We need a 24-well deep well plate, 10 mL a well, for labs that pull DNA and RNA out of large samples with magnetic beads. It's single use. People and robots fill it with sample, buffer, ethanol or dilute bleach, run it, then bin it. Plan on 300,000 a year. Each well has to hold 10 mL to the rim. Normal fills go up to 9 mL, and those get frozen at -80 °C. A pipette must be able to find the last drop. Some labs autoclave the plates empty at 121 °C.

It has to drop into standard nests, 128.3 to 128.6 by 86.1 to 86.4 mm, so use the ANSI/SLAS footprint of 127.76 x 85.48 mm, ±0.25, with the short flange: 2.41 mm high, ledge at least 1.27 mm. The instrument's comb has 24 tips, four rows of six at 18 mm pitch, centred on the footprint. It stirs all wells at once, so the floors must be level with each other. Keep the plate under 50 mm tall and 90 g empty. Grippers squeeze the long sides with 20 N and heat sealers press on top with 300 N. Plates also get spun full at 4,000 x g in flat-floored carriers. They should stack either way round with no more than 0.5 mm of side play, and anyone should be able to see which corner is A1.

We're a labware maker with clean-room moulding, sheet forming, welding, printing, assembly and a toolroom. Outside we can call on toolmakers, extruders, rubber moulders, machinists and film converters.

---

**What the plate has to survive**

Most of the duty is gentle. A full plate weighs about 3 N, the gripper squeezes with 20 N and the sealer presses with 300 N. The centrifuge is a different matter. With 80 g of plate and 240 g of liquid, the load is (0.78 + 2.35) N × 4,000 = 12.5 kN. Liquid 41.6 mm deep presses on the floor at 1,000 × 9.81 × 4,000 × 0.0416 = 1.6 MPa. The spin therefore settles the structure, while volume and pitch settle the wells.

**Getting 10 mL into an 18 mm pitch**

A round well with a 17.1 mm mouth needs a plate about 50.5 mm tall to hold 10 mL, which is over the limit. Separate square tubes also lose. Two 1 mm walls and 1 mm of mould steel between them leave a 15 mm mouth, which has only 77% of the area.

I choose square wells that share their walls. The mouth is 17.1 mm square with R1.2 corners, so the shared wall is 0.9 mm at the rim. Draft of 0.5° a side thickens it to about 1.3 mm at the bottom of the square part. Doubling the draft would make that 1.7 mm and take volume from the well.

The plate is 44 mm tall. Each well holds about 6.5 mL in the full square, 1.7 mL in the shoulder and 2.0 mL in the cup and floor, 10.2 mL in all. A 9 mL fill grows to 9 × 1.09 = 9.8 mL when frozen and still fits.

**One low point, and a round bottom for the spin**

A square well carried down to the floor would hold liquid in its bottom corners. Its outer walls would also bend badly. At 1.5 MPa, a flat wall 16.5 mm wide and 1 mm thick sees 1.5 × 16.5² / (2 × 1²) = 204 MPa, against a yield of about 32 MPa for polypropylene. A rib at mid-width would still leave 1.5 × 7.7² / (2 × 1²) = 44 MPa.

So the square runs out through a shoulder, 25° from the upright, into a round cup of 16.5 mm bore. As a ring, the 1 mm cup wall carries the same pressure at 1.5 × 8.2 / 1 = 12 MPa.

The floor is a cone sloping at 25°, with a 3 mm radius at its low point and 3.5 mm where it meets the cup. A 45° cone would drain more steeply but would cost 0.6 mL, and the well would drop below 10 mL at this height. All 24 low points lie 2.4 mm above the resting plane.

**Hanging 12.5 kN from the skirt**

The wells hang inside a skirt that stands on the flange. If the 1.2 mm deck alone joined them, its shear would be 12,500 / (366 × 1.2) = 28 MPa, well over polypropylene's shear yield of about 18 MPa. Doubling the skirt's thickness does not help that joint, and it adds about 20 g, which breaks the 90 g limit.

Instead, 20 ribs tie the outer wells to the skirt, one at each end of every row and column. They run almost the full height and taper from 1.7 mm under the deck to 1.0 mm at the toe. Together with the deck they bring the average shear down to about 8 MPa.

Their place on the well centre lines matters too. Near the bottom of the square part, the pressure is 0.9 MPa on a 1.2 mm outer wall. Unsupported, that wall would see 0.9 × 16.7² / (2 × 1.2²) = 87 MPa. The rib leaves two clear spans of 7.7 mm, and the stress falls to about 18 MPa.

**Feet that land in the centrifuge**

The middle of the plate still sags under the spin, by an estimated 1 mm or so. I let it land. Webs join neighbouring cups and run down as 38 feet, each 8 × 1.5 mm, ending 1 mm above the resting plane. Once the inner ones touch the carrier they share the load. The well tips are then still 0.4 mm clear, less whatever the feet give.

Feet reaching the resting plane would stop the sag sooner. In a stack, though, they would stand on the rim below and hold the upper plate too high to locate.

**Nest, stack and A1**

The flange follows the standard, with a flat ledge of about 1.3 mm inside its edge. Inside its foot is a recess 0.8 mm deep that drops over the deck of the plate below, with 0.2 mm clear a side. The feet then stand on the wall tops, and the rib toes stand on the deck.

The skirt has to be narrow enough at the deck to enter that recess, yet wide at the foot to stand partly over the flange's sole. Leaning its outside 1° does both. The skirt thins from 1.5 to 1.2 mm on the way up.

A 6 mm corner cut in the skirt and deck marks A1. The flange stays whole, so the nest still has its full edges. The recess is a plain rectangle, so plates stack either way round.

The sealing rim stands 0.2 mm above the deck. The sealer then presses on the wall tops and not on the border.

**Material and mould**

The material is medical polypropylene. It stands water, ethanol and dilute bleach, and it can be autoclaved empty. Polystyrene softens at around 100 °C, so it is out.

Sheet forming is out as well. Each well has about eight times the surface of its 18 mm cell, so 1 mm walls would need roughly 8 mm sheet.

The plate is one injection moulding. At 30 s a shot, 300,000 plates take 2,500 hours a year, so one cavity is enough. The mould parts at the foot of the flange and has no slides. The upper half forms the skirt's outside and the well insides. The lower half forms the cups, ribs, feet and the skirt's inside. Every upright face taller than the 0.2 mm sealing rim has at least 0.5° of draft.

Where two round cups meet, the steel between them would run to a knife edge. The webs fill that wedge and leave at least 1.3 mm of steel between the straight cup walls. The pockets between four cups end in a flat, so their core pins are blunt.

Four hot runner gates sit in the soles of feet, each in the middle of a group of six wells. A 0.6 mm deep dimple sinks each gate mark away from the stacking face.

**From press to bag**

There are no bought parts and nothing to assemble. The plate is moulded, cooled flat, freed of its four gate pips in a drilling jig, leak tested, gauged, printed with row and column marks, and bagged.

**Check against the brief**

- **Footprint and nest:** met at nominal size, 127.76 x 85.48 mm, with at least 0.27 mm clear a side. Moulded size is to be gauged.
- **Flange:** met at nominal size, 2.41 mm high with a 1.31 mm flat ledge. That is only 0.04 mm over the minimum, so the moulded ledge is to be gauged.
- **Comb:** met, 18 mm pitch, centred, with floors drawn at one height. Flatness after moulding is to be gauged.
- **Height and mass:** met, 44 mm and 80 g (about 88 cm³ at 0.905 g/cm³).
- **Volume:** met, 10.2 mL to the rim. A 10 mL fill leaves only 0.8 mm of freeboard, so 9 mL is the fill to carry or freeze.
- **Last drop:** one low point per well; the residue is to be tested.
- **Stacking and A1:** met at nominal size, 0.42 mm of total play, either way round, with a visible corner cut. The moulded play is to be gauged.
- **Gripper:** met. Pressed midway between ribs by a finger pad 8 mm across, the 1.35 mm skirt sees about 20 / 1.35² = 11 MPa where it meets them.
- **Sealer:** met cold, 300 N on 1,059 mm² of rim is 0.3 MPa against a yield of about 32 MPa. Hot, it isn't shown: the rim is to be tested at the platen's temperature and dwell.
- **Chemicals, -80 °C and 121 °C:** to be tested. Polypropylene is brittle when frozen, so plates must not be knocked, and they must be autoclaved empty and standing flat.
- **4,000 x g, full:** not shown yet, and to be tested once the sole is changed. The flange averages 15 MPa if it carries everything, but its inner edge under the long-side ribs is expected to pass yield and may keep a mark. That stays open: before release the sole must reach further in under the skirt, with a smaller recess and deck to suit, and the edge stress must be worked out again.
- **Volume a year:** met by one cavity, as worked above.

A full well spun beside an empty one can take the shared wall past yield, so fills must be even. The buyer has yet to be asked whether they always are; if not, the shared wall must be thicker, and the plate taller to keep 10 mL a well. I accept two other weak spots. Any heating block from below needs slots for the ribs and feet. The 1.7 mm rib roots may show faintly on the skirt and deck.

design.py (build123d, millimetres) builds the pieces and their assembly, and ends with product, the parts list, where each made piece names the folder of its shop programs. Its other words: bodies: what moves as one, the first standing still; order: each copy with the way it comes from, and how far; carries: the load of its use; yearly: how many are made in a year; spec: the ratings, loads, sizes and flows of such a product.

FILE: design.py
"""Deep well plate: 24 square wells of 10 mL with V floors, one polypropylene moulding."""
from math import cos, radians, tan

from build123d import *


# Base: ANSI/SLAS 1 footprint with the short flange of ANSI/SLAS 3
LENGTH, WIDTH, HEIGHT = 127.76, 85.48, 44
FLANGE_H, FLANGE_R = 2.41, 2
RECESS_L, RECESS_W, RECESS_H = 123.7, 81.4, 0.8  # drops over the deck of the plate below, 0.2 clear a side

# Skirt and deck
BODY_L, BODY_W, BODY_R = 124.7, 82.4, 1.8
KEY = 6  # corner cut that marks A1
WALL = 1.2  # deck and the wall round the wells
SKIRT, INSIDE_R = 1.5, 0.8  # wall at the foot and inside corners of the skirt
EDGE_R, ROOT_R = 0.3, 0.2  # edge of the deck; inside corners of the flange
RIM_H = 0.2  # the sealing rim stands above the deck
DRAFT, SKIRT_DRAFT = 0.5, 1  # the skirt's outside leans more, which brings its foot over the flange's sole
DECK_Z = HEIGHT - RIM_H
CEILING_Z = DECK_Z - WALL

# Wells: a square tube, a conical shoulder, a round cup and a V floor
COLUMNS, ROWS, PITCH = 6, 4, 18
MOUTH, MOUTH_R = 17.1, 1.2
CUP_D, CUP_Z = 16.5, 14.5  # bore and height of the cup's top
SHOULDER = 25  # degrees from the upright
DEPTH = 41.9  # rim to the apex of the V
FLOOR_SLOPE, TIP_R, KNUCKLE_R = 25, 3, 3.5  # the knuckle carries the floor in a centrifuge
CUP_WALL = 1  # shoulder, cup and floor
CROSSING_Z = 20.5  # the pocket between four cups ends here in a flat, so that its core pin is blunt

# A web joins each two cups and runs on downward as a foot. In a centrifuge the wells settle until the feet
# stand on the carrier. They end above the resting plane, so that in a stack they stand on the wall tops below.
WEB = 8  # long enough to leave 1.3 of mould steel between the cups
FOOT_T, FOOT_Z = 1.5, RECESS_H + RIM_H
FLARE, FLARE_Z = 1.5, 4.5  # the foot widens into the knuckles
DIMPLE_D, DIMPLE_H = 2, 0.6  # sinks the gate mark into the sole of four feet

# Ribs tie each outer well to the skirt. Ribs and feet lie on the grid, in line with the slots of a heat block.
RIB_TIP, RIB_R = 1, 0.3  # thickness at the toe; radius at the roots and under the deck
RIB_Z = 3  # the lower edge runs out flat into the V floor
TOE, TOE_R = 1.5, 4  # and sweeps down to a toe that stands on the deck of the plate below

GRID_L, GRID_W = COLUMNS * PITCH, ROWS * PITCH
BLOCK_L, BLOCK_W = (size - PITCH + MOUTH + 2 * WALL for size in (GRID_L, GRID_W))
GATES = [(x * GRID_L / 4, y * GRID_W / 4, FOOT_Z) for x in (-1, 1) for y in (-1, 1)]  # each amid six wells
LEAN = tan(radians(DRAFT))


def body_outline(inset, radius):
    """Plan of the skirt at the flange, with the A1 corner cut off."""
    with BuildSketch() as outline:
        Rectangle(BODY_L, BODY_W)
        chamfer(outline.vertices().group_by(Axis.X)[0].sort_by(Axis.Y)[-1], KEY)
        if inset:
            offset(amount=-inset, kind=Kind.INTERSECTION)
        fillet(outline.vertices(), radius)
    return outline.sketch


def cup(wall):
    """Floor, cup and shoulder of one well: the inside, or with a wall the outside."""
    slope, flare = tan(radians(FLOOR_SLOPE)), tan(radians(SHOULDER))
    apex_z = HEIGHT - DEPTH - wall / cos(radians(FLOOR_SLOPE))
    top_r, top_z = CUP_D / 2 + wall, CUP_Z - wall * tan(radians(SHOULDER / 2))
    foot_z = apex_z + top_r * slope
    foot_r = top_r - (top_z - foot_z) * LEAN
    wide_r = 0.8 * PITCH
    wide_z = top_z + (wide_r - top_r) / flare
    half = [(foot_r, foot_z), (top_r, top_z), (wide_r, wide_z), (wide_r, HEIGHT)]
    with BuildPart() as form:
        with BuildSketch(Plane.XZ) as section:
            Polygon((0, apex_z), *half, *[(-r, z) for r, z in reversed(half)], align=None)
            fillet(section.vertices().group_by(Axis.Y)[0], TIP_R + wall)
            fillet([v for v in section.vertices() if abs(v.Y - foot_z) < 0.01], KNUCKLE_R + wall)
            split(bisect_by=Plane.YZ)
        revolve(axis=Axis.Z)
    return form.part


def well():
    """The room in one well: 10 mL nominal, 10.2 to the rim. The working fill, to carry, seal or freeze, is 9 mL."""
    with BuildPart() as room:
        with BuildSketch(Plane.XY.offset(HEIGHT)):
            RectangleRounded(MOUTH, MOUTH, MOUTH_R)
        extrude(amount=-HEIGHT, taper=DRAFT)
        add(cup(0), mode=Mode.INTERSECT)
    return room.part


def web():
    """The web between two cups, lying along X, with its foot."""
    sole = FOOT_T / 2
    half = [(sole, FOOT_Z), (sole + (FLARE_Z - FOOT_Z) * LEAN, FLARE_Z),
            (sole + FLARE, FLARE_Z + FLARE), (sole + FLARE, CROSSING_Z)]
    with BuildPart() as form:
        with BuildSketch(Plane.YZ):
            Polygon(*half, *[(-y, z) for y, z in reversed(half)], align=None)
        extrude(amount=WEB, both=True)
        with BuildSketch(Plane.XY.offset(CROSSING_Z)):
            Rectangle(WEB + 2 * (CROSSING_Z - FOOT_Z) * LEAN, PITCH)
        extrude(amount=-CROSSING_Z, taper=DRAFT, mode=Mode.INTERSECT)
    return form.part


def well_block():
    """The outside of all wells: one rectangular block above, 24 cups and 38 feet below."""
    outside, tie = cup(CUP_WALL), web()
    with BuildPart() as block:
        with GridLocations(PITCH, PITCH, COLUMNS, ROWS):
            add(outside)
        with GridLocations(PITCH, PITCH, COLUMNS, ROWS - 1):
            add(tie)
        with GridLocations(PITCH, PITCH, COLUMNS - 1, ROWS):
            add(tie, rotation=(0, 0, 90))
        with BuildSketch(Plane.XY.offset(CROSSING_Z)):
            Rectangle(GRID_L - PITCH, GRID_W - PITCH)
        extrude(amount=HEIGHT - CROSSING_Z)
        with BuildSketch(Plane.XY.offset(HEIGHT)):
            RectangleRounded(BLOCK_L, BLOCK_W, WALL)
        extrude(amount=-HEIGHT, taper=DRAFT, mode=Mode.INTERSECT)
    return block.part


def rib(grid, body):
    """One rib along +X, from the floor and wall of an outer well into the skirt."""
    start, end = (grid - PITCH) / 2, body / 2 - WALL
    toe = body / 2 - SKIRT - TOE
    bend = (toe - (RIB_Z - RECESS_H), RIB_Z)
    top = CEILING_Z + RIB_R
    root = RIB_TIP + 2 * (top - RECESS_H) * LEAN
    with BuildPart() as form:
        with BuildSketch(Plane.YZ):
            Polygon((-RIB_TIP / 2, RECESS_H), (RIB_TIP / 2, RECESS_H),
                    (root / 2, top), (-root / 2, top), align=None)
        extrude(amount=end)
        with BuildSketch(Plane.XZ) as side:
            Polygon((start, top), (start, RIB_Z), bend, (toe, RECESS_H),
                    (end, RECESS_H), (end, top), align=None)
            fillet(side.vertices().sort_by_distance(bend)[0], TOE_R)
        extrude(amount=root, both=True, mode=Mode.INTERSECT)
    return form.part


def rib_ring():
    """A rib on each row and column, at both ends."""
    end_rib, side_rib = rib(GRID_L, BODY_L), rib(GRID_W, BODY_W)
    with BuildPart() as ring:
        for turn in (0, 180):
            with GridLocations(0, PITCH, 1, ROWS):
                add(end_rib, rotation=(0, 0, turn))
            with GridLocations(PITCH, 0, COLUMNS, 1):
                add(side_rib, rotation=(0, 0, turn + 90))
    return ring.part


def level(builder, z):
    """The flat face at that height."""
    return builder.faces().filter_by(Plane.XY).sort_by(lambda face: abs(face.center().Z - z))[0]


def make_plate():
    block, ribs, room = well_block(), rib_ring(), well()
    skirt, hollow = body_outline(0, BODY_R), body_outline(SKIRT, INSIDE_R)
    with BuildPart() as plate:
        # Flange, skirt and deck
        with BuildSketch():
            RectangleRounded(LENGTH, WIDTH, FLANGE_R)
        extrude(amount=FLANGE_H, taper=DRAFT)
        with BuildSketch(Plane.XY.offset(FLANGE_H)):
            add(skirt)
        extrude(amount=DECK_Z - FLANGE_H, taper=SKIRT_DRAFT)
        fillet(plate.edges().group_by(Axis.Z)[-1], EDGE_R)
        fillet(level(plate, FLANGE_H).inner_wires()[0].edges(), ROOT_R)
        # Open base, and the stacking recess that cores out the flange
        with BuildSketch():
            RectangleRounded(RECESS_L, RECESS_W, INSIDE_R)
        extrude(amount=RECESS_H, taper=DRAFT, mode=Mode.SUBTRACT)
        fillet(level(plate, RECESS_H).edges(), ROOT_R)
        with BuildSketch():
            add(hollow)
        extrude(amount=CEILING_Z, taper=DRAFT, mode=Mode.SUBTRACT)
        # Wells and ribs, with rounded roots
        add(block)
        add(ribs)
        roots = plate.edges(Select.NEW).filter_by_position(Axis.Z, FOOT_Z, CEILING_Z - RIB_R)
        ceiling = plate.edges().filter_by(lambda edge: abs(edge.center().Z - CEILING_Z) < 0.01)
        fillet(roots + ceiling, RIB_R)
        with GridLocations(PITCH, PITCH, COLUMNS, ROWS):
            add(room, mode=Mode.SUBTRACT)
        with Locations(GATES):
            Cone(DIMPLE_D / 2, 0, DIMPLE_H, align=(Align.CENTER, Align.CENTER, Align.MIN), mode=Mode.SUBTRACT)
    return plate.part


if __name__ == "__main__":
    plate = make_plate()
    assembly = Compound(children=[
        Location((0, 0, 0)) * plate,  # Plate-1
    ])

GRIP = [0, -BODY_W / 2 + (HEIGHT / 2 - FLANGE_H) * tan(radians(SKIRT_DRAFT)), HEIGHT / 2]  # middle of a long skirt wall
A1 = [(PITCH - GRID_L) / 2, (GRID_W - PITCH) / 2, HEIGHT]
FLOOR = round(DEPTH - TIP_R * (1 / cos(radians(FLOOR_SLOPE)) - 1), 1)  # rim to the rounded low point
GRAMS, FILL_GRAMS, RCF = 80, COLUMNS * ROWS * 10, 4000
EMPTY_N, FILL_N = (round(grams * 0.00981, 2) for grams in (GRAMS, FILL_GRAMS))

product = {
    "name": "Deep well plate, 24 square wells of 10 mL, V-bottom",
    "yearly": 300000,
    "pieces": {"Plate": {"folder": "plate", "material": "PP medical", "finish": "translucent white plastic"}},
    "bodies": {"plate": ["Plate-1"]},
    "order": [{"put": ["Plate-1"]}],
    "carries": [{"on": ["Plate-1"], "newtons": 300}],  # a heat sealer's platen on the rim
    "spec": {
        "size": [LENGTH, WIDTH, HEIGHT],
        "grams": GRAMS,
        "mates": [["Plate-1", "SBS plate"]],
        "wetted": ["Plate-1"],
        "meets": ["water", "ethanol", "bleach", "autoclave"],
        "range_c": [-80, 121],  # autoclaved empty and unloaded
        "rcf": RCF,  # full, in a flat carrier: the inner feet land on it and share the load with the flange
        "loads": [
            {"on": "Plate-1", "newtons": 20, "way": [0, 1, 0], "at": GRIP},  # a gripper's finger
            {"on": "Plate-1", "newtons": (EMPTY_N + FILL_N) * RCF, "way": [0, 0, -1]},
        ],
        "acts": [
            {"act": "plate grip", "mate": "plate gripper", "from": 0, "to": 0.1, "grip": "Plate-1", "at": GRIP,
             "by": ["stiffness of the ribbed skirt"], "curve": [[0, 0], [0.1, 20]], "source": "worked"},
            {"act": "lift", "mate": "bench", "from": 0, "to": 50, "grip": "Plate-1", "at": GRIP,
             "by": ["weight"], "curve": [[0, EMPTY_N], [50, EMPTY_N]], "source": "worked"},
            {"act": "pipette into a well", "mate": "pipette tip", "from": 0, "to": FLOOR, "grip": "Plate-1",
             "at": A1, "hold": "Plate-1", "by": ["the floor of the well"],
             "curve": [[0, 0], [FLOOR - 0.1, 0], [FLOOR, 1]], "source": "usual values"},
            {"act": "press on sealing film", "mate": "sealing film", "from": 0, "to": 0.2, "grip": "Plate-1",
             "at": [0, 0, HEIGHT], "hold": "Plate-1", "by": ["adhesive"],
             "curve": [[0, 0], [0.2, 30]], "source": "usual values"},
            {"act": "seal peel", "mate": "sealing film", "from": 0, "to": BLOCK_L, "grip": "Plate-1",
             "at": [-GRID_L / 2, -GRID_W / 2, HEIGHT], "hold": "Plate-1", "by": ["adhesive"],
             "curve": [[0, 0], [WALL, 15], [PITCH / 2, 8], [GRID_L - PITCH / 2, 8], [GRID_L, 15], [BLOCK_L, 0]],
             "source": "usual values"},
            {"act": "plate in nest", "mate": "SBS nest", "from": 10, "to": 0, "grip": "Plate-1", "at": GRIP,
             "by": ["spring clips of the nest"],
             "curve": [[10, -EMPTY_N], [FLANGE_H, -EMPTY_N], [1.5, 4], [0.2, 2], [0, 10]], "source": "usual values"},
            {"act": "lower the tip comb", "mate": "24-tip comb", "from": 0, "to": FLOOR, "grip": "Plate-1",
             "at": [0, 0, HEIGHT], "hold": "Plate-1", "by": ["the floors of the wells"],
             "curve": [[0, 0], [FLOOR - 0.1, 0], [FLOOR, 1]], "source": "usual values"},
            {"act": "plate out of nest", "mate": "SBS nest", "from": 0, "to": 10, "grip": "Plate-1", "at": GRIP,
             "by": ["spring clips of the nest", "weight"],
             "curve": [[0, 0], [0.2, 4], [1.5, 3], [FLANGE_H, EMPTY_N], [10, EMPTY_N]], "source": "usual values"},
        ],
    },
}
